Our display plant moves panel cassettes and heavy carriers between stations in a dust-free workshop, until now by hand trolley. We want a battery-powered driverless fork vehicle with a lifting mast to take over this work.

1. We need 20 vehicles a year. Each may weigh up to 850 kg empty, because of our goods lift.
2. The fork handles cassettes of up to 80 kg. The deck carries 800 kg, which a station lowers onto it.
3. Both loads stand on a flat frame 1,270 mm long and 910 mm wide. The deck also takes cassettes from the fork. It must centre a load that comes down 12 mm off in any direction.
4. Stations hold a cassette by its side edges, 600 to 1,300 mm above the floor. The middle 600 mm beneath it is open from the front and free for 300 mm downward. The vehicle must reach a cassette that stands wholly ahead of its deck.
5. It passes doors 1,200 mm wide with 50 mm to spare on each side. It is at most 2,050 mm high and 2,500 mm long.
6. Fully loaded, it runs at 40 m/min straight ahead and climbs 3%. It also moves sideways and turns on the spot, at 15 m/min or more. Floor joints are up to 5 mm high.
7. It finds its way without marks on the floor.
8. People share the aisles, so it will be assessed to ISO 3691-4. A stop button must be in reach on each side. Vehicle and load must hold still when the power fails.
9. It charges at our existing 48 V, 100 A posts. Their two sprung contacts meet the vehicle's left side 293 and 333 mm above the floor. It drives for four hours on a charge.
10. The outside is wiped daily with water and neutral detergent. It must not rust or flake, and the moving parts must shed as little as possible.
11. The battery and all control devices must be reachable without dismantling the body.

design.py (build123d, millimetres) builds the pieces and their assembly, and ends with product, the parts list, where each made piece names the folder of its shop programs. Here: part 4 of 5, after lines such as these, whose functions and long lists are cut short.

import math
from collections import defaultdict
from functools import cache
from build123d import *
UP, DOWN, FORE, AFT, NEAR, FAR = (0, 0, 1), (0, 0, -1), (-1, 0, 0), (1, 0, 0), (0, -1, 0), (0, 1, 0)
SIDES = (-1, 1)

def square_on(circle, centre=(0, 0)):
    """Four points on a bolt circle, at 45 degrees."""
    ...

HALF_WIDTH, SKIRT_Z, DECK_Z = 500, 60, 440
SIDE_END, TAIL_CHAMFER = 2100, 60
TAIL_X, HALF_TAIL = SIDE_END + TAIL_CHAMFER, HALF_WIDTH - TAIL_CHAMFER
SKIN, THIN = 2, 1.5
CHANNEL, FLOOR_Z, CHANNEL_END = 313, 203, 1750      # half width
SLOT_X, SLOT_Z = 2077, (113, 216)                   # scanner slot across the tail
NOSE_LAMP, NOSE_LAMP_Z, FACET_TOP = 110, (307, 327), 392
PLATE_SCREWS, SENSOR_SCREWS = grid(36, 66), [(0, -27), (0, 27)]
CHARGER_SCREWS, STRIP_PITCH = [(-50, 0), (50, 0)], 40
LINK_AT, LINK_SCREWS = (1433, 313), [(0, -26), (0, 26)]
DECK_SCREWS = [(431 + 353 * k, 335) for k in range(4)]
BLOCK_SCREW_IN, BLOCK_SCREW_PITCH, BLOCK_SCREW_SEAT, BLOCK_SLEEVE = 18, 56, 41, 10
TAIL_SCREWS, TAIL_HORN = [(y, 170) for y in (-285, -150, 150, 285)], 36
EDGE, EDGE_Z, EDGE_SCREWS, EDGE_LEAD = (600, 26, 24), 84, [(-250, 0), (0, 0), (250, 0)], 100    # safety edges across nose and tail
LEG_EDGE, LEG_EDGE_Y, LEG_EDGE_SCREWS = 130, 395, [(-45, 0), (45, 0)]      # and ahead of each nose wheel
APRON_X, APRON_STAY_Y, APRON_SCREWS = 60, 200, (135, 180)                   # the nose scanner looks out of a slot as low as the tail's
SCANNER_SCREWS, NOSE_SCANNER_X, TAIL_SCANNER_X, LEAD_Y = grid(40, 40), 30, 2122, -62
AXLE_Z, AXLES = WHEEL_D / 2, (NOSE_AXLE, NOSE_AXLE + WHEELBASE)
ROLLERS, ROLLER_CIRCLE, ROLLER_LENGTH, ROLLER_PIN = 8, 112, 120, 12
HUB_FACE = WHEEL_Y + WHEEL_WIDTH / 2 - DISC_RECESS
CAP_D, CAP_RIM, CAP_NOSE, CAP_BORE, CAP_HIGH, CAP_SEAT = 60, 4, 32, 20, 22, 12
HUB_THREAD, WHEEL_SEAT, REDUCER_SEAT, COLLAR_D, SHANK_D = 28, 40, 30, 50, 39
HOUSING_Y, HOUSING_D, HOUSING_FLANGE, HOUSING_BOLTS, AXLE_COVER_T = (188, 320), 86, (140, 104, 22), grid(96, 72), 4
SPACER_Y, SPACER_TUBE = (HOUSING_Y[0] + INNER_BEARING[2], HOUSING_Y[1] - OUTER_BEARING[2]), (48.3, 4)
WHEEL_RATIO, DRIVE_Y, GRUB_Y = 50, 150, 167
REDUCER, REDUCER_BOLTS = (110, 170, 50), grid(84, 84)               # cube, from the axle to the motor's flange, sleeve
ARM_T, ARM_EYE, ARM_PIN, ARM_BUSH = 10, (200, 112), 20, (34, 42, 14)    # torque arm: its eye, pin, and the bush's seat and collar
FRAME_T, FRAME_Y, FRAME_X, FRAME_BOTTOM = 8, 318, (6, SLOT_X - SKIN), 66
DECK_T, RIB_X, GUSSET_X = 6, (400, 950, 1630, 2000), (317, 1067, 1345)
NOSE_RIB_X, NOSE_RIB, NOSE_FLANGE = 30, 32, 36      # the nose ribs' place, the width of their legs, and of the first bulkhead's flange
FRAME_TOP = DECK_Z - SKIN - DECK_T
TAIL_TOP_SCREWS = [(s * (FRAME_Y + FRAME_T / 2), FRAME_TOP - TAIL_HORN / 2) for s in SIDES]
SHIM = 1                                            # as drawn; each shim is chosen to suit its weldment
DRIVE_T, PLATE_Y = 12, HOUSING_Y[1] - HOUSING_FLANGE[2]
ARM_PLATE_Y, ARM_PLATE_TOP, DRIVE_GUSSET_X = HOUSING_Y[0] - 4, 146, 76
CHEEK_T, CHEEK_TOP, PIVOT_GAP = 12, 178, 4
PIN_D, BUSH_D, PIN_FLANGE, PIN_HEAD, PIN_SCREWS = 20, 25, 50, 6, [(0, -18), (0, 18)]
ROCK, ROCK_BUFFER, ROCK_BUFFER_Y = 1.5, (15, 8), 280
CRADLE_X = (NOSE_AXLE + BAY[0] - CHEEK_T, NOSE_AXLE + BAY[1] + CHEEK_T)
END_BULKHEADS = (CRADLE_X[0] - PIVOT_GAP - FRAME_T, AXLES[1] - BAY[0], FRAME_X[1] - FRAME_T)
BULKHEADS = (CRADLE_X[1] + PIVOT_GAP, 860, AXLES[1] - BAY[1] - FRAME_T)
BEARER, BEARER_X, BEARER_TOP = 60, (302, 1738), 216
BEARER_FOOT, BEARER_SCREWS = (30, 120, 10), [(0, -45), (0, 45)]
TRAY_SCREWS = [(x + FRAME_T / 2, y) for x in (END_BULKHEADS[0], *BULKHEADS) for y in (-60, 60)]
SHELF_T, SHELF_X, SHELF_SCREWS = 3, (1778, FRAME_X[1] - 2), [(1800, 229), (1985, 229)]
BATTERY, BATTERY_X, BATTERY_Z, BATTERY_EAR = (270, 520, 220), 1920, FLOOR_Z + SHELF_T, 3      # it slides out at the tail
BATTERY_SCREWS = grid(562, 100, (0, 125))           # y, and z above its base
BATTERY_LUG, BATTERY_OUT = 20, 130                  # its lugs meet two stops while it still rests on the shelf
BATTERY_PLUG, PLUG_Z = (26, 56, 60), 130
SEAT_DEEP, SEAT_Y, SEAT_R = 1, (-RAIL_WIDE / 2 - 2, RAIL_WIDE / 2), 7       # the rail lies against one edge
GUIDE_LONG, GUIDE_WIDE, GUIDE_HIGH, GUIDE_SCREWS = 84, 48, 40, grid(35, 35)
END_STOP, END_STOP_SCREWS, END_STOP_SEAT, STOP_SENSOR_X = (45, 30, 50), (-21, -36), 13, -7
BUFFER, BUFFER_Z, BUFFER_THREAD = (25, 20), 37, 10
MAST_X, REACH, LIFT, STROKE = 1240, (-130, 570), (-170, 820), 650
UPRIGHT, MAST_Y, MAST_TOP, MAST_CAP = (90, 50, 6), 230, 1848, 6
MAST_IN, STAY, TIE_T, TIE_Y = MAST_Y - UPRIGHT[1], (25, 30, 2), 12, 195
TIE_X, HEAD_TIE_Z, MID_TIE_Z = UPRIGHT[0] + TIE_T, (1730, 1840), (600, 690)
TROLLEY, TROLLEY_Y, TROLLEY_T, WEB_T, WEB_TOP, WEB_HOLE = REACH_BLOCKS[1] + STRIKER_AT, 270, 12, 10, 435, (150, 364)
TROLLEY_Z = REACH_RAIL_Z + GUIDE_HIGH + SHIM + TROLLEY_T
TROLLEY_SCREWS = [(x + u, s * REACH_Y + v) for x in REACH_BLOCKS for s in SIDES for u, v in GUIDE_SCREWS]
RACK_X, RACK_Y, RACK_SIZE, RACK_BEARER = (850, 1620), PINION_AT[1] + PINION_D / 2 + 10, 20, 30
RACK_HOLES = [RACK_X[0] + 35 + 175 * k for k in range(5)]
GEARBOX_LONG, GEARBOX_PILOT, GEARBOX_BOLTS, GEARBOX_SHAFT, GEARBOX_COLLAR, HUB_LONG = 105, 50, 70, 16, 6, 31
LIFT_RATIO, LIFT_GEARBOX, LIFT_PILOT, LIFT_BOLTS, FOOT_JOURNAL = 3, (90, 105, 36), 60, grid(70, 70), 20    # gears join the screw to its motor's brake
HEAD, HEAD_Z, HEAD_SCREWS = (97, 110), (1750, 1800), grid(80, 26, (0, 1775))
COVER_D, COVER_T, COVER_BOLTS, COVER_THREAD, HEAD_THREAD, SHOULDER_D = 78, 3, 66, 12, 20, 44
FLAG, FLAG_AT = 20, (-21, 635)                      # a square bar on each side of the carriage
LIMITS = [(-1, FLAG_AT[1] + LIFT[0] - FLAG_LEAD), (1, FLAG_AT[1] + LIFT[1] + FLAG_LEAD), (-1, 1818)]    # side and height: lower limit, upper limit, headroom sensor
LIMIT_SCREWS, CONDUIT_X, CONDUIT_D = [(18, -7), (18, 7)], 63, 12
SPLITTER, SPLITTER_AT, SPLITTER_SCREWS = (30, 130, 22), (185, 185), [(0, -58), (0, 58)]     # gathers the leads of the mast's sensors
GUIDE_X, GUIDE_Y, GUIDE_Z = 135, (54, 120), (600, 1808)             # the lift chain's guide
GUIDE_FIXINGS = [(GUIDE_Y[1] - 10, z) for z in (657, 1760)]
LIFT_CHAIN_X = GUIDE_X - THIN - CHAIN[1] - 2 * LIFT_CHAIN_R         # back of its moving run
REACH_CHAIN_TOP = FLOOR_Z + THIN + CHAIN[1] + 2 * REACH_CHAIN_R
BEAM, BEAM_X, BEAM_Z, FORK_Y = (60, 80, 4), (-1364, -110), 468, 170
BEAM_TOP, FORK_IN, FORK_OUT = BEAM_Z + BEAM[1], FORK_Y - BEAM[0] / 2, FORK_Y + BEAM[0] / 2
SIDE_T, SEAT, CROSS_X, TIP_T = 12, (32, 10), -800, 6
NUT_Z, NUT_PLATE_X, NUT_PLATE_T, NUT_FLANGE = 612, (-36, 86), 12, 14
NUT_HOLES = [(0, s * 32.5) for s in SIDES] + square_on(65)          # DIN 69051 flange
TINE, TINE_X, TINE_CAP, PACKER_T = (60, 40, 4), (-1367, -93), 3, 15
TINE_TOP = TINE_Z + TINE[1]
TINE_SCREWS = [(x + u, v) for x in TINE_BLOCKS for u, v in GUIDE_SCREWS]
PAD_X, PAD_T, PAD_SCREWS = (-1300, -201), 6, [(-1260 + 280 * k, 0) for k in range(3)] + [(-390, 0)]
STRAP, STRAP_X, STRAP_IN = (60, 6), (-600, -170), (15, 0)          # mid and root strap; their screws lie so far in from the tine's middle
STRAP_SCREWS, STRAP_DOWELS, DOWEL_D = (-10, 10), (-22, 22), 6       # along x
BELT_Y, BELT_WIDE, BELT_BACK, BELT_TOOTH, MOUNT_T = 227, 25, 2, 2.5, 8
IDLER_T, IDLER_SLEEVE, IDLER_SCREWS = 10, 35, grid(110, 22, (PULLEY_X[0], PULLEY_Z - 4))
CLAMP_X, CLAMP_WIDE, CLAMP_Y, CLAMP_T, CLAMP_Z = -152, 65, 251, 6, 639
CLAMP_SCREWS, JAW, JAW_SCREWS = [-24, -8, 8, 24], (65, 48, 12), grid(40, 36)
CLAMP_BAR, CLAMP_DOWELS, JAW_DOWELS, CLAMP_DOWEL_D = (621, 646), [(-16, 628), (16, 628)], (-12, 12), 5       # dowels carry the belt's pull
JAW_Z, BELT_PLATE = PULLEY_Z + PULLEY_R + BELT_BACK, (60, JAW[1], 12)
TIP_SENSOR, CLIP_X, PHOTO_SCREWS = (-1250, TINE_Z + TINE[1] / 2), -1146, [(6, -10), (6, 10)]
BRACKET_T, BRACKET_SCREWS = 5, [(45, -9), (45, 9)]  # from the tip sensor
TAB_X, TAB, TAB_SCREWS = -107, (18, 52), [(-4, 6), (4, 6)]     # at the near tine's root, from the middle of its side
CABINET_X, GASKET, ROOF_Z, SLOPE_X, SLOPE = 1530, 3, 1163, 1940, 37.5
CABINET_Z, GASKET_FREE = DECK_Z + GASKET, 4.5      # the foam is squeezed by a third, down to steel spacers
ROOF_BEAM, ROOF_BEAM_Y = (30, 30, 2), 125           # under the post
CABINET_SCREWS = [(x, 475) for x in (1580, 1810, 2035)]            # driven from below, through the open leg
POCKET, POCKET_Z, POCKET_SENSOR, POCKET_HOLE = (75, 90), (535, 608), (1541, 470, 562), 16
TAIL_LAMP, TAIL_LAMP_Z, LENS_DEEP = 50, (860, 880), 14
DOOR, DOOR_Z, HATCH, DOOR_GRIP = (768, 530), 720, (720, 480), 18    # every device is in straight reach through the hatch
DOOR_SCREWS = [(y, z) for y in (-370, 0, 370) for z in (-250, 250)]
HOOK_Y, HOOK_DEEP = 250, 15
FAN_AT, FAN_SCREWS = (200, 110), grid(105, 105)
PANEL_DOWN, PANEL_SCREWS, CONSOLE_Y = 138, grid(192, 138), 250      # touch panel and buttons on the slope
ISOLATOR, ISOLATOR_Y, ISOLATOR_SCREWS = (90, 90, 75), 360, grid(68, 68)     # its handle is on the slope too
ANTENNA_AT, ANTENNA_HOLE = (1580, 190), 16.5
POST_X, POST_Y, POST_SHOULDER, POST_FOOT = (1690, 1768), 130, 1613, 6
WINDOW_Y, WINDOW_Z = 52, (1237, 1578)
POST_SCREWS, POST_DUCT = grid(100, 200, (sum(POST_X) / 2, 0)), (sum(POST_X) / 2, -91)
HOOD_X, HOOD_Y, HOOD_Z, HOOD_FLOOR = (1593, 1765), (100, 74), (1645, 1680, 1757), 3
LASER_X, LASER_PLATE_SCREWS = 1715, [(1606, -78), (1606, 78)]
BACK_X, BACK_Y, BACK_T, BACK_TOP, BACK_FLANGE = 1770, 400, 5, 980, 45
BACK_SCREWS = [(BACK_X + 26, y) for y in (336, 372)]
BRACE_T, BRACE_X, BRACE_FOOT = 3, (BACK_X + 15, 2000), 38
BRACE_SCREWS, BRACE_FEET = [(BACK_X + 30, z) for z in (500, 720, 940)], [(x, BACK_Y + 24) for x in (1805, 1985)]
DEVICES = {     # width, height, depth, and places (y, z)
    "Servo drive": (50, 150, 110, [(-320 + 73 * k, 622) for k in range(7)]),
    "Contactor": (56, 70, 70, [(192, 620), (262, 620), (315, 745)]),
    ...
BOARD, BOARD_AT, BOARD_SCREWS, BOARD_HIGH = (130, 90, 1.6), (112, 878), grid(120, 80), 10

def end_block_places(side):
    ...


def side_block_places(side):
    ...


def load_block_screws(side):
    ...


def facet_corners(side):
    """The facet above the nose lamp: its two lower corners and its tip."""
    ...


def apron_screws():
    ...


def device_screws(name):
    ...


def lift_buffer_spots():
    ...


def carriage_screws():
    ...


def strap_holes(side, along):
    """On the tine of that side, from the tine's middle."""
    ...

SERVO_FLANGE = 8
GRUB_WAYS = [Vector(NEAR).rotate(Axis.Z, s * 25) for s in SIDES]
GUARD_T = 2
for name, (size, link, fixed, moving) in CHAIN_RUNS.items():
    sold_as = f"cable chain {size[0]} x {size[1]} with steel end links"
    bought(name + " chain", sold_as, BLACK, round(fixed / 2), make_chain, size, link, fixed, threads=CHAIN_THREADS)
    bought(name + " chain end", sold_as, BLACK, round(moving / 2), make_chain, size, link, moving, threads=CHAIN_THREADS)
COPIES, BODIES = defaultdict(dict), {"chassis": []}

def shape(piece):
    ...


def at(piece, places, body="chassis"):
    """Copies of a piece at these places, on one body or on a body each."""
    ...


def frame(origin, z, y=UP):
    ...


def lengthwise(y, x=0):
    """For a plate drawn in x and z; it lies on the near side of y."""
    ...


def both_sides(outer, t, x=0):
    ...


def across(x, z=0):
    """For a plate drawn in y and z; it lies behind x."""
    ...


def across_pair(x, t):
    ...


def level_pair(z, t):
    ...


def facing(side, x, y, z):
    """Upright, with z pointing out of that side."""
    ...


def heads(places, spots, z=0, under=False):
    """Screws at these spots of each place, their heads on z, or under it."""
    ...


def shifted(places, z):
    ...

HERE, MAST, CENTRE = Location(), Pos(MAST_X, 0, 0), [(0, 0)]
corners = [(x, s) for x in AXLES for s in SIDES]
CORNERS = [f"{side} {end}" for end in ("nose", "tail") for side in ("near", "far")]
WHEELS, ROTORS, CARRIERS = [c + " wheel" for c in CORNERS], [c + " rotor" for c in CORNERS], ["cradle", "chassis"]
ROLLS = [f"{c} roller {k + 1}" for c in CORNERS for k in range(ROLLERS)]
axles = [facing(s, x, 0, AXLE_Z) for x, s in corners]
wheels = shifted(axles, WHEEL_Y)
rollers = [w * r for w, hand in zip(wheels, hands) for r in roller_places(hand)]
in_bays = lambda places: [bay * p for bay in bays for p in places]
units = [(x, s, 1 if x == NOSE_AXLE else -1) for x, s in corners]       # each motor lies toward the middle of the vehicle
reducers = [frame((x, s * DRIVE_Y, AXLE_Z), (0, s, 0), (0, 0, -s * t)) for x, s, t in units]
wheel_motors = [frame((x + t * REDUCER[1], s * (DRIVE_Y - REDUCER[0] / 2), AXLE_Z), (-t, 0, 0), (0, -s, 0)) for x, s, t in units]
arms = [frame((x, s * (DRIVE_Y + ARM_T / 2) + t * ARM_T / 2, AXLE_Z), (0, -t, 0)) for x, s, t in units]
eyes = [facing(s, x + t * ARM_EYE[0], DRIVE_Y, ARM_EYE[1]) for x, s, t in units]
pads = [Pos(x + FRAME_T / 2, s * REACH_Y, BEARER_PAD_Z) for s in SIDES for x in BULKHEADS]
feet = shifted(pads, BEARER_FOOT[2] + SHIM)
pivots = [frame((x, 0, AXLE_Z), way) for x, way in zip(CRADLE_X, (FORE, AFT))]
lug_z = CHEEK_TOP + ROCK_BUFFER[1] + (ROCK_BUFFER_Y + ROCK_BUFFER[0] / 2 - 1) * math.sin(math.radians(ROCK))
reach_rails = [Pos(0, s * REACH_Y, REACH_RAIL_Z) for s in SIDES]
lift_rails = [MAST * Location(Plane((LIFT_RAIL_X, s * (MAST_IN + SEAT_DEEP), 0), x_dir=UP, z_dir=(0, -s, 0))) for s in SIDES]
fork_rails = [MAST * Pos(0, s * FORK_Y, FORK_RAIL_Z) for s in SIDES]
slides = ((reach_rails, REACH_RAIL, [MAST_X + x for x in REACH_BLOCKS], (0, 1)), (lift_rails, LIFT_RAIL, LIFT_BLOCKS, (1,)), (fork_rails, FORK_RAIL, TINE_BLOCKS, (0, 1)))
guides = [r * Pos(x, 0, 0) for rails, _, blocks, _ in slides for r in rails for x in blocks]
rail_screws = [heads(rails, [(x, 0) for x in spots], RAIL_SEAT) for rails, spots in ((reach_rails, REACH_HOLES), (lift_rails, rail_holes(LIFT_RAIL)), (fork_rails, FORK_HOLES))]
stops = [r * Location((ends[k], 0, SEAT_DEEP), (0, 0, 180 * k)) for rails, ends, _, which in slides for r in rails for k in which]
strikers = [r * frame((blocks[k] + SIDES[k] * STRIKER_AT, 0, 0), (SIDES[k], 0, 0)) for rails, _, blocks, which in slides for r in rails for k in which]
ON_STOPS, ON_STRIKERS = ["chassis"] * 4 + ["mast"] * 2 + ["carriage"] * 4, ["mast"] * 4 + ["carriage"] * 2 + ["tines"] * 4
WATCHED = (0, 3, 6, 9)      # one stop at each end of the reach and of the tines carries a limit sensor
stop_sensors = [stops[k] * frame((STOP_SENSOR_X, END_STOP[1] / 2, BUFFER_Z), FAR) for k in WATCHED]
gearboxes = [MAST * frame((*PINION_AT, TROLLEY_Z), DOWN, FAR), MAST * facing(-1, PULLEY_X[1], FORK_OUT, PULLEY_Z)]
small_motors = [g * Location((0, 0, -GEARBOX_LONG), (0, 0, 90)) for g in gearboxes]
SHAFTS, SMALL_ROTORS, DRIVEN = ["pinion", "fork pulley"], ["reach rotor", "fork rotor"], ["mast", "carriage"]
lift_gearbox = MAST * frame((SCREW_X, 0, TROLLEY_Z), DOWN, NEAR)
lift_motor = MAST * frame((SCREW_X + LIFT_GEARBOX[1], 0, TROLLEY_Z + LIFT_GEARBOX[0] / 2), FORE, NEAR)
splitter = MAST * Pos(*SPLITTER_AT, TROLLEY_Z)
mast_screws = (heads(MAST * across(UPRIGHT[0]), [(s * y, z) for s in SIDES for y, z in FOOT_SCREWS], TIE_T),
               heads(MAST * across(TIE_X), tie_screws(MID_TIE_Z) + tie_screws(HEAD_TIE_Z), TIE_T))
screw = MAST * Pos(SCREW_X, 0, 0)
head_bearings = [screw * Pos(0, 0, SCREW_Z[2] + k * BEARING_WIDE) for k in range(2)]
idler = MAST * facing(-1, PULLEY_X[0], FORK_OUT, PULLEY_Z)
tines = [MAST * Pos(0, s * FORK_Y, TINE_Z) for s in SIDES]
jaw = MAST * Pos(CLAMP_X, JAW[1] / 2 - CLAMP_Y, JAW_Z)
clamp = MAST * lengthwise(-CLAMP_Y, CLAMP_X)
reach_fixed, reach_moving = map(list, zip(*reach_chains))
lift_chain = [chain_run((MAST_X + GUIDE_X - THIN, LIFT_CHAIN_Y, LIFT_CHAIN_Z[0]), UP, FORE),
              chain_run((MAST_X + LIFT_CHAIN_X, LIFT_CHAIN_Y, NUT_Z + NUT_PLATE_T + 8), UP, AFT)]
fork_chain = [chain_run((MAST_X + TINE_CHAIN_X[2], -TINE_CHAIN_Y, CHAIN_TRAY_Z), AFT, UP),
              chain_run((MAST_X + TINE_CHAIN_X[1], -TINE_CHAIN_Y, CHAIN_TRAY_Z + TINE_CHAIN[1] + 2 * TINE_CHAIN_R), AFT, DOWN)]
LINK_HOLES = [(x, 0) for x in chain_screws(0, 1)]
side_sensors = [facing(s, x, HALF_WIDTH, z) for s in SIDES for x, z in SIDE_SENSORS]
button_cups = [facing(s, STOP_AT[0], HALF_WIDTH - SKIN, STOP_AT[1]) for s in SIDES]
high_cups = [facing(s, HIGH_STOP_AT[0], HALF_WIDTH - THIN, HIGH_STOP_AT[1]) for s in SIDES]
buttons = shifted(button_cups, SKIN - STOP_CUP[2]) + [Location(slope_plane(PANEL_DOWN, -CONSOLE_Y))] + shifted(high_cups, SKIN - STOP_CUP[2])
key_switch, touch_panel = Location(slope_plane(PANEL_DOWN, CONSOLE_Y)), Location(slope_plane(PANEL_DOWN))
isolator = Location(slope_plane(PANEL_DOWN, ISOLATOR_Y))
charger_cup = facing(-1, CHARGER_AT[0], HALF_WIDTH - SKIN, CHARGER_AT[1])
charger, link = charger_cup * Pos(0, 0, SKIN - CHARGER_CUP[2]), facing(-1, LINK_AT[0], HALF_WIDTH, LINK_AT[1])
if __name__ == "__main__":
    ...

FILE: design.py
    facets = [frame((a + b) / 2, (b - a).cross(tip - a) * s, tip - (a + b) / 2) for s in SIDES for a, b, tip in [facet_corners(s)]]
    nose_lenses = [Pos(1, 1 - HALF_WIDTH, NOSE_LAMP_Z[0]), Location((1, HALF_WIDTH - 1, NOSE_LAMP_Z[1]), (180, 0, 0))]
    tail_lenses = [frame((TAIL_X, s * HALF_WIDTH, z), (0, 0, s), (0, -s, 0)) for s, z in zip(SIDES, TAIL_LAMP_Z[::-1])]
    behind = (NOSE_LAMP / 2, (TAIL_CHAMFER + LENS_DEEP * math.sqrt(2)) / 2)
    leds = [lens * frame((d, d, 10), (1, 1, 0)) for lenses, d in zip((nose_lenses, tail_lenses), behind) for lens in lenses]
    pockets = [Location((CABINET_X + POCKET[0], s * (HALF_WIDTH - POCKET[1]), sum(POCKET_Z) / 2), (90 + 90 * s, 0, 0)) for s in SIDES]
    pocket_high = (POCKET_Z[1] - POCKET_Z[0]) / 2
    photo_sensors = [frame((POCKET_SENSOR[0], s * POCKET_SENSOR[1], POCKET_SENSOR[2]), (0, s, 0), (0, 0, -s)) for s in SIDES]
    bracket, tab = [MAST * facing(-1, x, FORK_OUT, TIP_SENSOR[1]) for x in (TIP_SENSOR[0], TAB_X)]
    tip_sensor = bracket * Pos(0, 0, BRACKET_T)
    limits = [MAST * frame((0, s * MAST_Y, z), (0, s, 0), (0, 0, -s)) for s, z in LIMITS]
    post_x, laser_plate = sum(POST_X) / 2, Pos(0, 0, HOOD_Z[0] + HOOD_FLOOR)
    scanners = [Pos(NOSE_SCANNER_X, 0, SLOT_Z[0]), Pos(TAIL_SCANNER_X, 0, SLOT_Z[0]), laser_plate * Pos(LASER_X, 0, 3)]
    edges = [frame((0, 0, EDGE_Z), FORE, DOWN), across(TAIL_X, EDGE_Z)]
    leg_edges = [edges[0] * Pos(s * LEG_EDGE_Y, 0, 0) for s in SIDES]
    door, backplate = across(TAIL_X, DOOR_Z), across(BACK_X + BACK_T)
    devices = {name: [backplate * Pos(y, z, 0) for y, z in DEVICES[name][3]] for name in DEVICES}
    board = backplate * Pos(*BOARD_AT, BOARD_HIGH)
    battery = Pos(BATTERY_X, 0, BATTERY_Z)
    battery_plug = battery * Pos(BATTERY[0] / 2 + 3 + BATTERY_PLUG[0] / 2, 0, PLUG_Z)
    ears_x = BATTERY_X + BATTERY[0] / 2 - BATTERY_EAR
    mirrored_spots = lambda spots: [(x, s * y) for s in SIDES for x, y in spots]

    assembly = Compound(children=[
        *at("Frame side", both_sides(FRAME_Y + FRAME_T, FRAME_T)),  # Frame side
        *at("End bulkhead", [across(x) for x in END_BULKHEADS]),  # End bulkhead
        *at("Bulkhead", [across(x) for x in BULKHEADS]),  # Bulkhead
        *at("Rib", [p for x in RIB_X for p in across_pair(x, DECK_T)]),  # Rib

        *at("Gusset", [p for x in GUSSET_X for p in across_pair(x, DECK_T)]),  # Gusset
        *at("Nose rib", across_pair(NOSE_RIB_X, DECK_T)),  # Nose rib
        *at("Deck plate", level_pair(FRAME_TOP, DECK_T)),  # Deck plate
        *at("Bearer pad", pads),  # Bearer pad
        *at("Bearer shim", shifted(pads, BEARER_FOOT[2])),  # Bearer shim
        *at("Bearer foot", feet),  # Bearer foot
        *at("Bearer washer", heads(feet, BEARER_SCREWS, BEARER_FOOT[2])),  # Bearer washer
        *at("Bearer screw", heads(feet, BEARER_SCREWS, BEARER_FOOT[2] + 1.6)),  # Bearer screw
        *at("Rail bearer", shifted(reach_rails, SEAT_DEEP - BEARER / 2)),  # Rail bearer
        *at("Rack bearer", Pos(0, RACK_Y, FLOOR_Z + RACK_BEARER / 2)),  # Rack bearer
        *at("Stop lug", [Pos(END_BULKHEADS[0] + FRAME_T, s * (FRAME_Y - 22), lug_z) for s in SIDES]),  # Stop lug
        *at("Apron stay", both_sides(APRON_STAY_Y, FRAME_T)),  # Apron stay
        *at("Nose flange", Pos(END_BULKHEADS[0], 0, FLOOR_Z - FRAME_T)),  # Nose flange
        *at("Battery post", across_pair(ears_x - FRAME_T, FRAME_T)),  # Battery post
        *at("Drive plate", in_bays(both_sides(PLATE_Y, DRIVE_T)), CARRIERS),  # Drive plate
        *at("Arm plate", in_bays(both_sides(ARM_PLATE_Y, FRAME_T)), CARRIERS),  # Arm plate
        *at("Drive gusset", in_bays(across_pair(DRIVE_GUSSET_X, FRAME_T)), CARRIERS),  # Drive gusset
        *at("Torque pin", heads(eyes, CENTRE, ARM_PLATE_Y - DRIVE_Y, True), CARRIERS),  # Torque pin
        *at("Front cheek", across(CRADLE_X[0]), "cradle"),  # Front cheek
        *at("Rear cheek", across(CRADLE_X[1] - CHEEK_T), "cradle"),  # Rear cheek
        *at("Rocker bush", pivots, "cradle"),  # Rocker bush
        *at("Rocker shim", shifted(pivots, PIVOT_GAP - SHIM)),  # Rocker shim
        *at("Rocker pin", shifted(pivots, PIVOT_GAP + FRAME_T)),  # Rocker pin
        *at("Pin screw", heads(pivots, PIN_SCREWS, PIVOT_GAP + FRAME_T + PIN_HEAD)),  # Pin screw
        *at("Axle housing", axles, CARRIERS),  # Axle housing
        *at("Axle cover", shifted(axles, HOUSING_Y[1]), CARRIERS),  # Axle cover
        *at("Housing screw", heads(axles, HOUSING_BOLTS, HOUSING_Y[1] + AXLE_COVER_T), CARRIERS),  # Housing screw
        *at("Outer axle bearing", shifted(axles, SPACER_Y[1]), CARRIERS),  # Outer axle bearing
        *at("Outer axle bearing ring", shifted(axles, SPACER_Y[1]), WHEELS),  # Outer axle bearing ring
        *at("Inner axle bearing", shifted(axles, HOUSING_Y[0]), CARRIERS),  # Inner axle bearing
        *at("Inner axle bearing ring", shifted(axles, HOUSING_Y[0]), WHEELS),  # Inner axle bearing ring
        *at("Axle spacer", axles, WHEELS),  # Axle spacer
        *at("Axle nut", heads(axles, CENTRE, HOUSING_Y[0], True), WHEELS),  # Axle nut
        *at("Grub screw", [a * frame(way * REDUCER[2] / 2 + (0, 0, GRUB_Y), way) for a in axles for way in GRUB_WAYS], WHEELS),  # Grub screw
        *at("Wheel reducer", reducers, CARRIERS),  # Wheel reducer
        *at("Reducer sleeve", shifted(axles, DRIVE_Y), WHEELS),  # Reducer sleeve
        *at("Reducer input", wheel_motors, ROTORS),  # Reducer input
        *at("Torque arm", arms, CARRIERS),  # Torque arm
        *at("Arm bush", eyes, CARRIERS),  # Arm bush
        *at("Reducer screw", heads(reducers, REDUCER_BOLTS, ARM_T), CARRIERS),  # Reducer screw
        *at("Big servo", [*wheel_motors, lift_motor], ["cradle", "cradle", "chassis", "chassis", "mast"]),  # Big servo
        *at("Big servo rotor", [*wheel_motors, lift_motor], [*ROTORS, "lift rotor"]),  # Big servo rotor
        *at("Wheel motor screw", heads(wheel_motors, square_on(90), -SERVO_FLANGE, True), CARRIERS),  # Wheel motor screw
        *at("Axle", axles, WHEELS),  # Axle
        *at("Reducer key", [a * Pos(0, REDUCER_SEAT / 2, 0) for a in axles], WHEELS),  # Reducer key
        *at("Wheel key", [a * Pos(0, WHEEL_SEAT / 2, 0) for a in axles], WHEELS),  # Wheel key
        *at("Left wheel", wheels[::3], WHEELS[::3]),  # Left wheel
        *at("Right wheel", wheels[1:3], WHEELS[1:3]),  # Right wheel
        *at("Roller", rollers, ROLLS),  # Roller
        *at("Hub cap", shifted(axles, HUB_FACE), WHEELS),  # Hub cap
        *at("Hub screw", shifted(axles, HUB_FACE + CAP_SEAT), WHEELS),  # Hub screw
        *at("Battery shelf", HERE),  # Battery shelf
        *at("Shelf screw", [facing(-s, x, SHELF_T - FRAME_Y, z) for s in SIDES for x, z in SHELF_SCREWS]),  # Shelf screw
        *at("Battery stop", [battery * Pos(BATTERY_OUT + 1.5 * BATTERY_LUG - BATTERY[0] / 2, s * (BATTERY[1] / 2 + BATTERY_LUG / 2 + 2), 0) for s in SIDES]),  # Battery stop
        *at("Battery", battery),  # Battery
        *at("Battery plug", battery_plug),  # Battery plug
        *at("Battery screw", heads(across(ears_x, BATTERY_Z), BATTERY_SCREWS, BATTERY_EAR)),  # Battery screw
        *at("Channel tray", HERE),  # Channel tray
        *at("Nose apron", HERE),  # Nose apron
        *at("Apron screw", [frame((APRON_X, y, z), FORE) for y, z in apron_screws()]),  # Apron screw
        *at("Tray screw", heads(HERE, TRAY_SCREWS, FLOOR_Z + THIN)),  # Tray screw

        *at("Reach rail", reach_rails),  # Reach rail
        *at("Lift rail", lift_rails, "mast"),  # Lift rail
        *at("Fork rail", fork_rails, "carriage"),  # Fork rail
        *at("Rail screw", rail_screws[0]),  # Rail screw
        *at("Rail screw", rail_screws[1], "mast"),  # Rail screw
        *at("Rail screw", rail_screws[2], "carriage"),  # Rail screw
        *at("Guide block", guides, ["mast", "carriage", "tines"]),  # Guide block
        *at("Guide cap", [g * Rot(0, 0, turn) for g in guides for turn in (180, 0)], ["mast", "carriage", "tines"]),  # Guide cap
        *at("Block shim", shifted(guides[:8], GUIDE_HIGH), ["mast", "carriage"]),  # Block shim
        *at("End stop", stops, ON_STOPS),  # End stop
        *at("Stop screw", heads(stops, [(x, 0) for x in END_STOP_SCREWS], END_STOP_SEAT), ON_STOPS),  # Stop screw
        *at("Stop buffer", [s * frame((0, 0, BUFFER_Z), AFT) for s in stops], ON_STOPS),  # Stop buffer
        *at("Striker", strikers, ON_STRIKERS),  # Striker
        *at("Buffer", [Pos(CRADLE_X[0] + CHEEK_T / 2, s * ROCK_BUFFER_Y, CHEEK_TOP) for s in SIDES], "cradle"),  # Buffer
        *at("Rack", Pos(0, RACK_Y, FLOOR_Z + RACK_BEARER)),  # Rack
        *at("Rack screw", heads(HERE, [(x, RACK_Y) for x in RACK_HOLES], FLOOR_Z + RACK_BEARER + 14)),  # Rack screw

        *at("Trolley plate", MAST * Pos(0, 0, TROLLEY_Z - TROLLEY_T), "mast"),  # Trolley plate
        *at("Trolley screw", heads(MAST, TROLLEY_SCREWS, TROLLEY_Z), "mast"),  # Trolley screw
        *at("Trolley web", both_sides(TROLLEY_Y, WEB_T, MAST_X), "mast"),  # Trolley web
        *at("Trolley wall", MAST * across(UPRIGHT[0]), "mast"),  # Trolley wall
        *at("Pinion guard", MAST, "mast"),  # Pinion guard
        *at("Chain lug", [MAST * p for p in level_pair(REACH_CHAIN_TOP, 3)], "mast"),  # Chain lug
        *at("Near upright", MAST * Pos(UPRIGHT[0] / 2, UPRIGHT[1] / 2 - MAST_Y, 0), "mast"),  # Near upright
        *at("Far upright", MAST * Pos(UPRIGHT[0] / 2, MAST_Y - UPRIGHT[1] / 2, 0), "mast"),  # Far upright
        *at("Upright cap", [MAST * Pos(UPRIGHT[0] / 2, s * (MAST_Y - UPRIGHT[1] / 2), MAST_TOP - MAST_CAP) for s in SIDES], "mast"),  # Upright cap
        *at("Mast stay", [MAST * Pos(UPRIGHT[0] + STAY[0] / 2, s * (TIE_Y + STAY[1] / 2), 0) for s in SIDES], "mast"),  # Mast stay
        *at("Tie lug", [MAST * Pos(0, 0, sum(z) / 2) * p for p in across_pair(UPRIGHT[0], TIE_T) for z in (MID_TIE_Z, HEAD_TIE_Z)], "mast"),  # Tie lug
        *at("Head tie", MAST * across(TIE_X), "mast"),  # Head tie
        *at("Mid tie", MAST * across(TIE_X), "mast"),  # Mid tie
        *at("Tie washer", mast_screws[0] + mast_screws[1], "mast"),  # Tie washer
        *at("Foot screw", shifted(mast_screws[0], 1.6), "mast"),  # Foot screw
        *at("Tie screw", shifted(mast_screws[1], 1.6), "mast"),  # Tie screw
        *at("Chain guide", MAST, "mast"),  # Chain guide
        *at("Guide spacer", heads(MAST * across(TIE_X + TIE_T), GUIDE_FIXINGS), "mast"),  # Guide spacer
        *at("Guide screw", heads(MAST * across(GUIDE_X), GUIDE_FIXINGS), "mast"),  # Guide screw
        *at("Gearbox", gearboxes, DRIVEN),  # Gearbox
        *at("Gearbox shaft", gearboxes, SHAFTS),  # Gearbox shaft
        *at("Gearbox input", small_motors, SMALL_ROTORS),  # Gearbox input
        *at("Gearbox screw", heads(gearboxes[0], square_on(GEARBOX_BOLTS), TROLLEY_T), "mast"),  # Gearbox screw
        *at("Fork gearbox screw", heads(gearboxes[1], square_on(GEARBOX_BOLTS), MOUNT_T), "carriage"),  # Fork gearbox screw
        *at("Small servo", small_motors, DRIVEN),  # Small servo
        *at("Small servo rotor", small_motors, SMALL_ROTORS),  # Small servo rotor
        *at("Servo screw", heads(small_motors, square_on(70), -SERVO_FLANGE, True), DRIVEN),  # Servo screw
        *at("Pinion", gearboxes[0], "pinion"),  # Pinion
        *at("Shaft washer", shifted(gearboxes, GEARBOX_COLLAR + HUB_LONG), SHAFTS),  # Shaft washer
        *at("Shaft screw", shifted(gearboxes, GEARBOX_COLLAR + HUB_LONG + 2), SHAFTS),  # Shaft screw
        *at("Lift buffer", heads(MAST, lift_buffer_spots(), TROLLEY_Z), "mast"),  # Lift buffer
        *at("Lift gearbox", lift_gearbox, "mast"),  # Lift gearbox
        *at("Lift gearbox sleeve", screw * Pos(0, 0, TROLLEY_Z + LIFT_GEARBOX[0]), "ball screw"),  # Lift gearbox sleeve
        *at("Lift gearbox input", lift_motor, "lift rotor"),  # Lift gearbox input
        *at("Lift gearbox screw", heads(lift_gearbox, LIFT_BOLTS, TROLLEY_T), "mast"),  # Lift gearbox screw
        *at("Ball screw", screw, "ball screw"),  # Ball screw
        *at("Ball nut", heads(screw, CENTRE, NUT_Z + NUT_PLATE_T, True), "carriage"),  # Ball nut
        *at("Head block", screw * Pos(0, 0, HEAD_Z[1]), "mast"),  # Head block
        *at("Head screw", heads(MAST * across(TIE_X), HEAD_SCREWS, TIE_T), "mast"),  # Head screw
        *at("Head bearing", head_bearings, "mast"),  # Head bearing
        *at("Head bearing inner", head_bearings, "ball screw"),  # Head bearing inner
        *at("Lock nut", screw * Pos(0, 0, HEAD_Z[1]), "ball screw"),  # Lock nut
        *at("Bearing cover", screw * Pos(0, 0, HEAD_Z[1]), "mast"),  # Bearing cover
        *at("Cover screw", heads(screw, square_on(COVER_BOLTS), HEAD_Z[1] + COVER_T), "mast"),  # Cover screw
        *at("Lift motor screw", heads(lift_motor, square_on(90), -SERVO_FLANGE, True), "mast"),  # Lift motor screw
        *at("Limit sensor", limits, "mast"),  # Limit sensor
        *at("Limit sensor", stop_sensors, ["chassis", "carriage"]),  # Limit sensor
        *at("Limit screw", heads(stop_sensors, LIMIT_SCREWS, 12), ["chassis", "carriage"]),  # Limit screw
        *at("Sensor splitter", splitter, "mast"),  # Sensor splitter
        *at("Splitter screw", heads(splitter, SPLITTER_SCREWS, 4), "mast"),  # Splitter screw

        *at("Carriage cheek", both_sides(FORK_IN, SIDE_T, MAST_X), "carriage"),  # Carriage cheek
        *at("Carriage screw", [MAST * facing(-s, x, SIDE_T - FORK_IN, z) for s in SIDES for x, z in carriage_screws()], "carriage"),  # Carriage screw
        *at("Nut plate", MAST * Pos(0, 0, NUT_Z), "carriage"),  # Nut plate
        *at("Nut rib", MAST * across(NUT_PLATE_X[0]), "carriage"),  # Nut rib
        *at("Nut screw", heads(screw, NUT_HOLES, NUT_Z + NUT_PLATE_T + NUT_FLANGE), "carriage"),  # Nut screw
        *at("Lift chain lug", MAST * across(LIFT_CHAIN_X - 3), "carriage"),  # Lift chain lug
        *at("Near beam", MAST * Pos(0, -FORK_Y, BEAM_Z + BEAM[1] / 2), "carriage"),  # Near beam
        *at("Far beam", MAST * Pos(0, FORK_Y, BEAM_Z + BEAM[1] / 2), "carriage"),  # Far beam
        *at("Cross tube", MAST * Pos(CROSS_X, 0, BEAM_Z + BEAM[1] / 2), "carriage"),  # Cross tube
        *at("Tip plate", MAST * across(BEAM_X[0] - TIP_T), "carriage"),  # Tip plate
        *at("Rail seat", shifted(fork_rails, SEAT_DEEP - SEAT[1]), "carriage"),  # Rail seat
        *at("Gearbox plate", lengthwise(-FORK_OUT, MAST_X), "carriage"),  # Gearbox plate
        *at("Chain tray", MAST, "carriage"),  # Chain tray
        *at("Lift flag", [MAST * facing(s, FLAG_AT[0], FORK_IN, FLAG_AT[1]) for s in SIDES], "carriage"),  # Lift flag
        *at("Drive pulley", gearboxes[1], "fork pulley"),  # Drive pulley
        *at("Idler nut plate", lengthwise(BEAM[2] + 6 - FORK_OUT, MAST_X), "carriage"),  # Idler nut plate
        *at("Idler plate", lengthwise(-FORK_OUT, MAST_X), "carriage"),  # Idler plate
        *at("Idler washer", heads(lengthwise(-FORK_OUT, MAST_X), IDLER_SCREWS, IDLER_T), "carriage"),  # Idler washer
        *at("Idler plate screw", heads(lengthwise(-FORK_OUT, MAST_X), IDLER_SCREWS, IDLER_T + 1.6), "carriage"),  # Idler plate screw
        *at("Idler sleeve", idler, "carriage"),  # Idler sleeve
        *at("Idler pulley", idler, "idler"),  # Idler pulley
        *at("Idler screw", idler * Pos(0, 0, IDLER_SLEEVE), "carriage"),  # Idler screw
        *at("Fork belt", lengthwise(-BELT_Y, MAST_X), "carriage"),  # Fork belt
        *at("Tine packer", shifted(tines, -PACKER_T), "tines"),  # Tine packer
        *at("Near tine", tines[0], "tines"),  # Near tine
        *at("Far tine", tines[1], "tines"),  # Far tine
        *at("Tine cap", [t * frame((x, 0, TINE[1] / 2), way) for t in tines for x, way in zip(TINE_X, (FORE, AFT))], "tines"),  # Tine cap
        *at("Tine chain lug", MAST, "tines"),  # Tine chain lug
        *at("Tine screw", heads(tines, TINE_SCREWS, TINE[2]), "tines"),  # Tine screw
        *at("Near pad", tines[0] * Pos(0, 0, TINE[1]), "tines"),  # Near pad
        *at("Far pad", tines[1] * Pos(0, 0, TINE[1]), "tines"),  # Far pad
        *at("Pad screw", heads(tines, PAD_SCREWS, TINE[1] + PAD_T), "tines"),  # Pad screw
        *at("Near facing", tines[0] * Pos(0, 0, TINE[1] + PAD_T), "tines"),  # Near facing
        *at("Far facing", tines[1] * Pos(0, 0, TINE[1] + PAD_T), "tines"),  # Far facing
        *at("Mid strap", MAST * Pos(STRAP_X[0], 0, TINE_TOP), "tines"),  # Mid strap
        *at("Root strap", MAST * Pos(STRAP_X[1], 0, TINE_TOP), "tines"),  # Root strap
        *at("Strap screw", [p for t, s in zip(tines, SIDES) for p in heads(t, strap_holes(s, STRAP_SCREWS), TINE[1] + STRAP[1])], "tines"),  # Strap screw
        *at("Strap dowel", [p for t, s in zip(tines, SIDES) for p in heads(t, strap_holes(s, STRAP_DOWELS), TINE[1] - TINE[2])], "tines"),  # Strap dowel
        *at("Clamp spacer", MAST * lengthwise(-FORK_OUT, CLAMP_X), "tines"),  # Clamp spacer
        *at("Clamp plate", clamp, "tines"),  # Clamp plate
        *at("Clamp screw", heads(clamp, [(x, CLAMP_Z) for x in CLAMP_SCREWS], CLAMP_T), "tines"),  # Clamp screw
        *at("Belt jaw", jaw, "tines"),  # Belt jaw
        *at("Clamp plate screw", clamp * Pos(0, JAW_Z + JAW[2] / 2, CLAMP_T), "tines"),  # Clamp plate screw
        *at("Clamp dowel", heads(clamp, CLAMP_DOWELS, CLAMP_T - 16), "tines"),  # Clamp dowel
        *at("Jaw dowel", heads(clamp, [(x, JAW_Z + JAW[2] / 2) for x in JAW_DOWELS], CLAMP_T - 16), "tines"),  # Jaw dowel
        *at("Belt plate", jaw, "tines"),  # Belt plate
        *at("Jaw screw", heads(jaw, JAW_SCREWS, JAW[2]), "tines"),  # Jaw screw
        *at("Cable clip", MAST * facing(-1, CLIP_X, FORK_OUT, TIP_SENSOR[1]), "tines"),  # Cable clip
        *at("Sensor bracket", bracket, "tines"),  # Sensor bracket
        *at("Bracket screw", heads(bracket, BRACKET_SCREWS, BRACKET_T), "tines"),  # Bracket screw
        *at("Tine tab", tab, "tines"),  # Tine tab
        *at("Tab screw", heads(tab, TAB_SCREWS, SKIN), "tines"),  # Tab screw
        *at("Reach chain", reach_fixed),  # Reach chain
        *at("Reach chain end", reach_moving, "mast"),  # Reach chain end
        *at("Lift chain", lift_chain[0], "mast"),  # Lift chain
        *at("Lift chain end", lift_chain[1], "carriage"),  # Lift chain end
        *at("Fork chain", fork_chain[0], "carriage"),  # Fork chain
        *at("Fork chain end", fork_chain[1], "tines"),  # Fork chain end
        *at("Chain screw", heads([*reach_moving, lift_chain[1]], LINK_HOLES, -3, True), ["mast", "mast", "carriage"]),  # Chain screw
        *at("Short chain screw", heads([*reach_fixed, lift_chain[0]], LINK_HOLES, -THIN, True), ["chassis", "chassis", "mast"]),  # Short chain screw
        *at("Short chain screw", heads(fork_chain, LINK_HOLES, -SKIN, True), ["carriage", "tines"]),  # Short chain screw

        *at("Tail skin", HERE),  # Tail skin
        *at("Tail top screw", heads(across(TAIL_X), TAIL_TOP_SCREWS)),  # Tail top screw
        *at("Tail screw", heads(across(SLOT_X), TAIL_SCREWS)),  # Tail screw
        *at("Near skin", HERE),  # Near skin
        *at("Far skin", HERE),  # Far skin
        *at("Deck screw", heads(HERE, mirrored_spots(DECK_SCREWS), DECK_Z)),  # Deck screw
        *at("Nose plate", across_pair(0, SKIN)),  # Nose plate
        *at("Nose facet", facets),  # Nose facet
        *at("Lamp ledge", [Pos(SKIN, y, NOSE_LAMP_Z[0] - SKIN) for y in (SKIN - HALF_WIDTH, HALF_WIDTH - SKIN - NOSE_LAMP)]),  # Lamp ledge
        *at("Nose lens", nose_lenses),  # Nose lens
        *at("Tail lens", tail_lenses),  # Tail lens
        *at("LED module", leds),  # LED module
        *at("Sensor plate", side_sensors),  # Sensor plate
        *at("Plate screw", heads(side_sensors, PLATE_SCREWS, SKIN)),  # Plate screw
        *at("Clinch nut", heads(side_sensors, PLATE_SCREWS, -SKIN, True)),  # Clinch nut
        *at("Side sensor", side_sensors),  # Side sensor
        *at("Side sensor screw", heads(side_sensors, SENSOR_SCREWS, SKIN)),  # Side sensor screw
        *at("Button cup", [*button_cups, *high_cups]),  # Button cup
        *at("Button guard", buttons),  # Button guard
        *at("Stop button", shifted(buttons, GUARD_T)),  # Stop button
        *at("Key switch", key_switch),  # Key switch
        *at("Contact block", shifted([*buttons, key_switch], -SKIN)),  # Contact block
        *at("Charger cup", charger_cup),  # Charger cup
        *at("Charging plate", charger),  # Charging plate
        *at("Charging strip", heads(charger, [(0, s * STRIP_PITCH / 2) for s in SIDES])),  # Charging strip
        *at("Charger screw", heads(charger, CHARGER_SCREWS, 16)),  # Charger screw
        *at("Charger nut", heads(charger, CHARGER_SCREWS, -SKIN, True)),  # Charger nut
        *at("Docking link", link),  # Docking link
        *at("Link window", link * Pos(0, 0, 3)),  # Link window
        *at("Link nut", heads(link, LINK_SCREWS, -SKIN, True)),  # Link nut
        *at("Link screw", heads(link, LINK_SCREWS, 5)),  # Link screw
        *at("End block", [p for s in SIDES for p in end_block_places(s)]),  # End block
        *at("Side block", [p for s in SIDES for p in side_block_places(s)]),  # Side block
        *at("Block sleeve", heads(HERE, mirrored_spots(load_block_screws(1)), DECK_Z)),  # Block sleeve
        *at("Load block screw", heads(HERE, mirrored_spots(load_block_screws(1)), DECK_Z + BLOCK_SCREW_SEAT + 1)),  # Load block screw

        *at("Backplate", HERE),  # Backplate
        *at("Backplate screw", heads(HERE, mirrored_spots(BACK_SCREWS), DECK_Z + BACK_T)),  # Backplate screw
        *at("Near brace", HERE),  # Near brace
        *at("Far brace", HERE),  # Far brace
        *at("Brace nut", [facing(-s, x, BACK_T - BACK_Y, z) for s in SIDES for x, z in BRACE_SCREWS]),  # Brace nut
        *at("Brace screw", [facing(s, x, BACK_Y + BRACE_T, z) for s in SIDES for x, z in BRACE_SCREWS] + heads(HERE, mirrored_spots(BRACE_FEET), DECK_Z + BRACE_T)),  # Brace screw
        *at("Servo drive", devices["Servo drive"]),  # Servo drive
        *at("Contactor", devices["Contactor"]),  # Contactor
        *at("Main fuse", devices["Main fuse"]),  # Main fuse
        *at("Branch fuse", devices["Branch fuse"]),  # Branch fuse
        *at("Logic fuse", devices["Logic fuse"]),  # Logic fuse
        *at("Fuse block", devices["Fuse block"]),  # Fuse block
        *at("Precharge unit", devices["Precharge unit"]),  # Precharge unit
        *at("Converter", devices["Converter"]),  # Converter
        *at("Safety controller", devices["Safety controller"]),  # Safety controller
        *at("PLC", devices["PLC"]),  # PLC
        *at("Navigation computer", devices["Navigation computer"]),  # Navigation computer
        *at("Wireless client", devices["Wireless client"]),  # Wireless client
        *at("Sounder", devices["Sounder"]),  # Sounder
        *at("Device screw", heads(backplate, [spot for name in DEVICES for spot in device_screws(name)], 2)),  # Device screw
        *at("Board spacer", heads(board, BOARD_SCREWS, -BOARD_HIGH)),  # Board spacer
        *at("Interface board", board),  # Interface board
        *at("Board screw", heads(board, BOARD_SCREWS, BOARD[2])),  # Board screw

        *at("Cabinet gasket", level_pair(DECK_Z + (GASKET - GASKET_FREE) / 2, GASKET_FREE)),  # Cabinet gasket
        *at("Gasket spacer", heads(HERE, mirrored_spots(CABINET_SCREWS), DECK_Z)),  # Gasket spacer
        *at("Near cabinet side", HERE),  # Near cabinet side
        *at("Far cabinet side", HERE),  # Far cabinet side
        *at("Cabinet front", across(CABINET_X)),  # Cabinet front
        *at("Cabinet roof", HERE),  # Cabinet roof
        *at("Roof beam", [Pos(0, s * ROOF_BEAM_Y, ROOF_Z - SKIN - ROOF_BEAM[1] / 2) for s in SIDES]),  # Roof beam
        *at("Clinch nut", heads([touch_panel], PANEL_SCREWS, -SKIN, True) + heads([door], DOOR_SCREWS, -SKIN, True)),  # Clinch nut
        *at("Cabinet back", across(TAIL_X - SKIN)),  # Cabinet back
        *at("Cabinet nut", heads(HERE, mirrored_spots(CABINET_SCREWS), CABINET_Z + THIN)),  # Cabinet nut
        *at("Cabinet screw", heads(HERE, mirrored_spots(CABINET_SCREWS), FRAME_TOP, True)),  # Cabinet screw
        *at("Pocket wall", pockets),  # Pocket wall
        *at("Pocket plate", [p * Pos(0, 0, z) for p in pockets for z in (-pocket_high - THIN, pocket_high)]),  # Pocket plate
        *at("Pocket bracket", [p * Pos(0, POCKET_SENSOR[2], 0) for p in both_sides(POCKET_SENSOR[1], 3, POCKET_SENSOR[0])]),  # Pocket bracket
        *at("Photo sensor", [*photo_sensors, tip_sensor], ["chassis", "chassis", "tines"]),  # Photo sensor
        *at("Sensor screw", heads([*photo_sensors, tip_sensor], PHOTO_SCREWS, 12), ["chassis", "chassis", "tines"]),  # Sensor screw
        *at("Sensor screw", heads(limits, LIMIT_SCREWS, 12), "mast"),  # Sensor screw
        *at("Touch panel", touch_panel),  # Touch panel
        *at("Panel screw", heads(touch_panel, PANEL_SCREWS, 4)),  # Panel screw
        *at("Isolator", isolator * Pos(0, 0, -SKIN)),  # Isolator
        *at("Isolator handle", isolator),  # Isolator handle
        *at("Isolator screw", heads(isolator, ISOLATOR_SCREWS, 3)),  # Isolator screw
        *at("Antenna", Pos(*ANTENNA_AT, ROOF_Z)),  # Antenna
        *at("Antenna nut", heads(HERE, [ANTENNA_AT], ROOF_Z - SKIN, True)),  # Antenna nut
        *at("Cabinet door", door),  # Cabinet door
        *at("Door hook", [p * Pos(0, DOOR_Z - HATCH[1] / 2, 0) for p in both_sides(HOOK_Y, 3, TAIL_X)]),  # Door hook
        *at("Door screw", heads(door, DOOR_SCREWS, THIN)),  # Door screw
        *at("Fan", door * Pos(*FAN_AT, 0)),  # Fan
        *at("Fan screw", heads(door * Pos(*FAN_AT, 0), FAN_SCREWS, THIN)),  # Fan screw
        *at("Post foot", Pos(0, 0, ROOF_Z)),  # Post foot
        *at("Post screw", heads(HERE, POST_SCREWS, ROOF_Z - SKIN, True)),  # Post screw
        *at("Post face", [across(POST_X[0]), across(POST_X[1] - SKIN)]),  # Post face
        *at("Post band", [Location((post_x, 0, 0), (0, 0, turn)) for turn in (180, 0)]),  # Post band
        *at("Window liner", [Location((post_x, 0, sum(WINDOW_Z) / 2), (turn, 0, 0)) for turn in (180, 0)]),  # Window liner
        *at("Hood floor", Pos(0, 0, HOOD_Z[0])),  # Hood floor
        *at("Hood", HERE),  # Hood
        *at("Laser plate", laser_plate),  # Laser plate
        *at("Laser plate screw", heads(HERE, LASER_PLATE_SCREWS, HOOD_Z[0], True)),  # Laser plate screw
        *at("Scanner", scanners),  # Scanner
        *at("Scanner screw", heads(scanners[:2], SCANNER_SCREWS, -SKIN, True)),  # Scanner screw

        *at("Safety edge", edges),  # Safety edge
        *at("Leg edge", leg_edges),  # Leg edge
        *at("Edge screw", heads(edges, EDGE_SCREWS, -SKIN, True) + heads(leg_edges, LEG_EDGE_SCREWS, -SKIN, True)),  # Edge screw
        *at("Thin grommet", [p * frame((-POCKET_HOLE, 0, 0), FAR) for p in pockets]),  # Thin grommet
        *at("Skin grommet", [frame((APRON_X + SKIN, LEAD_Y, AXLE_Z), FORE), frame((SLOT_X - SKIN, LEAD_Y, AXLE_Z), AFT)]),  # Skin grommet
        *at("Post grommet", frame((*POST_DUCT, ROOF_Z + POST_FOOT), DOWN, FAR)),  # Post grommet
        *at("Hood grommet", laser_plate * Pos(LASER_X + 10, LEAD_Y, 0)),  # Hood grommet
        *at("Laser screw", heads(scanners[2], SCANNER_SCREWS, -3, True)),  # Laser screw
    ])

    # ------------------------------------------------------------ joins

    PLACES = {name: place for copies in COPIES.values() for name, place in copies.items()}
    BODY_OF = {name: body for body, names in BODIES.items() for name in names}

    def every(*pieces, on=None):
        """The copies of these pieces, or only those on these bodies."""
        return [name for piece in pieces for name in COPIES[piece] if on is None or BODY_OF[name] in on]

    def some(piece, *numbers):
        return [f"{piece}-{k}" for k in numbers]

    @cache
    def room(name):
        return (PLACES[name] * shape(name.rpartition("-")[0])).bounding_box(optimal=False)

    def joined(how, piece, *others):
        """Joins each copy of a piece to those copies of the others that it meets on its own body."""
        meet = lambda a, b: all(p - 0.3 < v and u - 0.3 < q for p, q, u, v in zip(a.min, a.max, b.min, b.max))
        return [[a, b, how] for a in every(piece) for b in every(*others) if BODY_OF[a] == BODY_OF[b] and meet(room(a), room(b))]

    welds = [   # MIG on the frame, TIG on stainless
        ("End bulkhead", "Frame side", "Apron stay"), ("Bulkhead", "Frame side", "Bearer pad", "Rack bearer"), ("Rail bearer", "Bearer foot"),
        ("Rib", "Frame side", "Deck plate"), ("Gusset", "Frame side", "Deck plate"),
        ("Nose rib", "Frame side", "Deck plate"), ("Nose flange", "End bulkhead", "Frame side", "Apron stay"),
        ("Frame side", "Deck plate", "Battery post"), ("Stop lug", "End bulkhead"), ("Battery stop", "Battery shelf"),
        *[(piece, "Front cheek", "Rear cheek", "End bulkhead", "Bulkhead", "Drive gusset") for piece in ("Drive plate", "Arm plate")], ("Torque pin", "Arm plate"),
        ("Trolley plate", "Trolley web", "Trolley wall", "Pinion guard"), ("Trolley web", "Trolley wall", "Chain lug"),
        ("Striker", "Trolley plate", "Carriage cheek", "Near tine", "Far tine"),
        *[(piece, "Near upright", "Far upright") for piece in ("Upright cap", "Mast stay", "Tie lug")], ("Tie lug", "Mast stay"),
        ("Carriage cheek", "Nut plate", "Nut rib", "Lift flag"), ("Nut plate", "Nut rib", "Lift chain lug"),
        *[(piece, "Near beam", "Far beam") for piece in ("Carriage cheek", "Cross tube", "Tip plate", "Rail seat", "Gearbox plate", "Chain tray")],
        ("Tine cap", "Near tine", "Far tine"), ("Near tine", "Tine chain lug", "Clamp spacer"), ("Near beam", "Idler nut plate"),
        *[(piece, "Near skin", "Far skin") for piece in ("Nose plate", "Lamp ledge", "Button cup", "Charger cup")], ("Nose facet", "Nose plate"),
        *[(piece, "Near cabinet side", "Far cabinet side") for piece in ("Cabinet front", "Cabinet roof", "Cabinet back", "Button cup")],
        ("Cabinet roof", "Cabinet front", "Cabinet back", "Roof beam"), ("Cabinet front", "Roof beam"), ("Door hook", "Cabinet door"),
        ("Pocket plate", "Cabinet front", "Pocket wall", "Pocket bracket"),
        ("Post face", "Post foot", "Post band", "Window liner", "Hood floor"), ("Hood", "Hood floor")]
    joins = [
        *[j for pieces in welds for j in joined("weld", *pieces)],
        *joined("press", "Rocker bush", "Front cheek", "Rear cheek"), *joined("press", "Arm bush", "Torque arm"),
        *joined("press", "Clinch nut", "Near skin", "Far skin", "Cabinet roof", "Cabinet back"), *joined("press", "Link nut", "Near skin"),
        *joined("press", "Charger nut", "Charger cup"), *joined("press", "Cabinet nut", "Near cabinet side", "Far cabinet side"), *joined("press", "Brace nut", "Backplate"),
        *joined("press", "Axle", "Outer axle bearing ring", "Inner axle bearing ring"), *joined("press", "Battery plug", "Battery"),
        *joined("press", "Strap dowel", "Near tine", "Far tine"), *joined("press", "Clamp dowel", "Clamp spacer"), *joined("press", "Jaw dowel", "Belt jaw"),
        *joined("glue", "Near facing", "Near pad"), *joined("glue", "Far facing", "Far pad"),
        *joined("glue", "Nose lens", "Lamp ledge"), *joined("glue", "Tail lens", "Near cabinet side", "Far cabinet side"),
        *joined("glue", "LED module", "Nose lens", "Tail lens"), *joined("glue", "Cable clip", "Near tine")]

    # ------------------------------------------------------------ order of assembly

    def put(copies, way, travel):
        return [{"put": copies, "from": list(way), "travel": travel}]

    def each(copies, way, travel):
        return [step for name in copies for step in put([name], way, travel)]

    def axial(copies, travel=70, sign=1):
        """Each copy comes along its own z axis, as a screw does."""
        ways = defaultdict(list)
        for name in copies:
            ways[tuple(round(sign * v, 4) + 0 for v in PLACES[name].z_axis.direction)].append(name)
        return [step for way, names in ways.items() for step in put(names, way, travel)]

    def side_of(side, *pieces):
        return [name for name in every(*pieces) if side * room(name).center().Y > 0]

    def aside(name, *steps, way=None, travel=None, path=None):
        """Built on the bench, then fitted as one."""
        return [{"group": name, "steps": [s for listed in steps for s in listed]},
                {"put": ["@" + name], **({"path": path} if path else {"from": list(way), "travel": travel})}]

    def first(*copies):
        return [{"put": list(copies)}]

    def wound(name):
        """An endless belt is bent into its place by hand"""
        return [{"put": [name], "in_place": "wound"}]

    def wheel_drive(k):
        """Reducer and motor are hung on the torque pin; the axle, complete in its housing, then comes in from the wheel arch."""
        side, toward = units[k][1:]
        out, inward, four = (0, side, 0), (0, -side, 0), lambda piece: some(piece, *range(4 * k + 1, 4 * k + 5))
        own = lambda *pieces: [f"{piece}-{k + 1}" for piece in pieces]
        return [*aside(CORNERS[k] + " drive", first(*own("Wheel reducer", "Reducer sleeve", "Reducer input")), put(own("Big servo", "Big servo rotor"), (toward, 0, 0), 60),
                       axial(four("Wheel motor screw")), put(own("Torque arm"), out, 40), axial(four("Reducer screw"), 40), put(own("Arm bush"), out, 30),
                       path=[[0, -30 * side, 0], [0, 0, -200]]),
                *aside(CORNERS[k] + " axle", first(*own("Axle")), put(own("Outer axle bearing", "Outer axle bearing ring"), inward, 290), put(own("Axle spacer"), inward, 270),
                       put(own("Inner axle bearing", "Inner axle bearing ring"), inward, 170), put(own("Axle nut"), inward, 150), put(own("Axle housing"), inward, 290),
                       put(own("Axle cover"), out, 160), put(own("Reducer key"), UP, 30), way=out, travel=300),
                *axial(four("Housing screw")), *axial(some("Grub screw", 2 * k + 1, 2 * k + 2))]

    def wheel_on(k):
        body, out = [WHEELS[k]], (0, corners[k][1], 0)
        return [*put(every("Wheel key", on=body), UP, 30), *put(every("Left wheel", "Right wheel", on=body) + every("Roller", on=ROLLS[k * ROLLERS:][:ROLLERS]), out, 180),
                *put(every("Hub cap", on=body), out, 50), *axial(every("Hub screw", on=body))]

    def guide(n):
        return [f"Guide block-{n}", *some("Guide cap", 2 * n - 1, 2 * n)]

    def stops_on(body):
        steps = []
        for k in [k for k, carrier in enumerate(ON_STOPS) if carrier == body]:
            n = WATCHED.index(k) + 1 if k in WATCHED else 0
            sensor = [axial([f"Limit sensor-{len(LIMITS) + n}"], 20), axial(some("Limit screw", 2 * n - 1, 2 * n), 30)] if n else []
            steps += aside(f"end stop {k + 1}", first(f"End stop-{k + 1}"), axial([f"Stop buffer-{k + 1}"], 20), *sensor, way=stops[k].z_axis.direction, travel=60)
        return steps + axial(every("Stop screw", on=[body]))

    def guides_on(rail, k, body):
        """The rails are screwed down against the edges of their seats, the blocks run on over their front ends, and the stops follow."""
        _, ends, blocks, _ = slides[k]
        runs = [{"put": guide(4 * k + 2 * i + n + 1), "path": [[ends[0] - blocks[n] - GUIDE_LONG / 2, 0, 0], [0, 0, 60]]} for i in (0, 1) for n in (1, 0)]
        return [*put(every(rail), UP, 100), *axial(every("Rail screw", on=[body]), 40), *runs, *stops_on(body)]

    def bearer(side):
        mine = lambda piece: side_of(side, piece)
        return aside(mine("Rail bearer")[0].lower(), first(*mine("Rail bearer")), put(mine("Bearer foot"), DOWN, 30), way=UP, travel=300)

    def upright_on(side, name):
        mine = lambda *pieces: [copy for copy in side_of(side, *pieces) if BODY_OF[copy] == "mast"]
        return aside(name.lower(), first(name + "-1"), put(mine("Mast stay"), AFT, 50), put(mine("Tie lug"), AFT, 50), put(mine("Upright cap"), UP, 30),
                     put(mine("Lift rail"), (0, -side, 0), 60), axial(mine("Rail screw"), 40), axial(mine("Limit sensor"), 25), axial(mine("Sensor screw")), way=UP, travel=200)

    def cabinet_side(side, name):
        return aside(name.lower(), first(name + "-1"), axial(side_of(side, "Cabinet nut"), 20),
                     put([f"Button cup-{3 + (side > 0)}"], (0, -side, 0), 100), way=(0, side, 0), travel=100)

    def skin(side, name):
        mine, out, inward = lambda *pieces: side_of(side, *pieces), (0, side, 0), (0, -side, 0)
        n = 1 + (side > 0)
        nuts = [copy for copy in mine("Clinch nut", "Link nut") if room(copy).max.Z < DECK_Z]
        steps = [first(name + "-1"), axial(nuts, 20), put(mine("Nose plate"), FORE, 30), put(mine("Nose facet"), inward, 200), put(mine("Lamp ledge"), inward, 200),
                 put([f"Button cup-{n}", *mine("Charger cup")], inward, 200), put([f"Nose lens-{n}"], out, 130), axial([f"LED module-{n}"], 150),
                 put(mine("Sensor plate"), out, 30), axial(mine("Plate screw")), put(mine("Side sensor"), inward, 200), axial(mine("Side sensor screw")),
                 put([f"Button guard-{n}"], out, 60), put([f"Stop button-{n}"], out, 80), put([f"Contact block-{n}"], inward, 150),
                 axial([f"Leg edge-{n}"], 30), axial(some("Edge screw", 2 * n + 5, 2 * n + 6))]
        if side < 0:
            steps += [axial(every("Charger nut"), 30), put(every("Charging plate", "Charging strip"), out, 80), axial(every("Charger screw")),
                      put(every("Docking link", "Link window"), out, 30), axial(every("Link screw"))]
        return aside(name.lower(), *steps, way=out, travel=250)

    order = [
        *first("Frame side-1"), *put(every("End bulkhead", "Bulkhead"), FAR, 50), *put(["Frame side-2"], FAR, 50),
        *put(every("Drive plate", "Arm plate", on=["chassis"]), DOWN, 150), *put(every("Drive gusset", on=["chassis"]), UP, 150), *axial(every("Torque pin", on=["chassis"]), 45, -1),
        *put(every("Stop lug", "Apron stay", "Battery post", "Bearer pad", "Rack bearer"), UP, 400), *put(["Nose flange-1"], UP, 400),
        *put(side_of(-1, "Rib", "Gusset", "Nose rib"), NEAR, 50), *put(side_of(1, "Rib", "Gusset", "Nose rib"), FAR, 50), *put(every("Deck plate"), UP, 50),
        *aside("cradle", first("Front cheek-1"), put(every("Drive plate", "Arm plate", on=["cradle"]), AFT, 50), put(["Rear cheek-1"], AFT, 50),
               put(every("Drive gusset", on=["cradle"]), UP, 150), axial(every("Torque pin", on=["cradle"]), 45, -1),
               axial(every("Rocker bush"), 40), axial(every("Buffer"), 30), wheel_drive(0), wheel_drive(1), way=DOWN, travel=200),
        *put(every("Rocker shim"), DOWN, 150), *axial(every("Rocker pin"), 50), *axial(every("Pin screw"), 30), *wheel_drive(2), *wheel_drive(3),
        *put(every("Bearer shim"), UP, 300), *bearer(-1), *bearer(1), *axial(every("Bearer washer")), *axial(every("Bearer screw")),
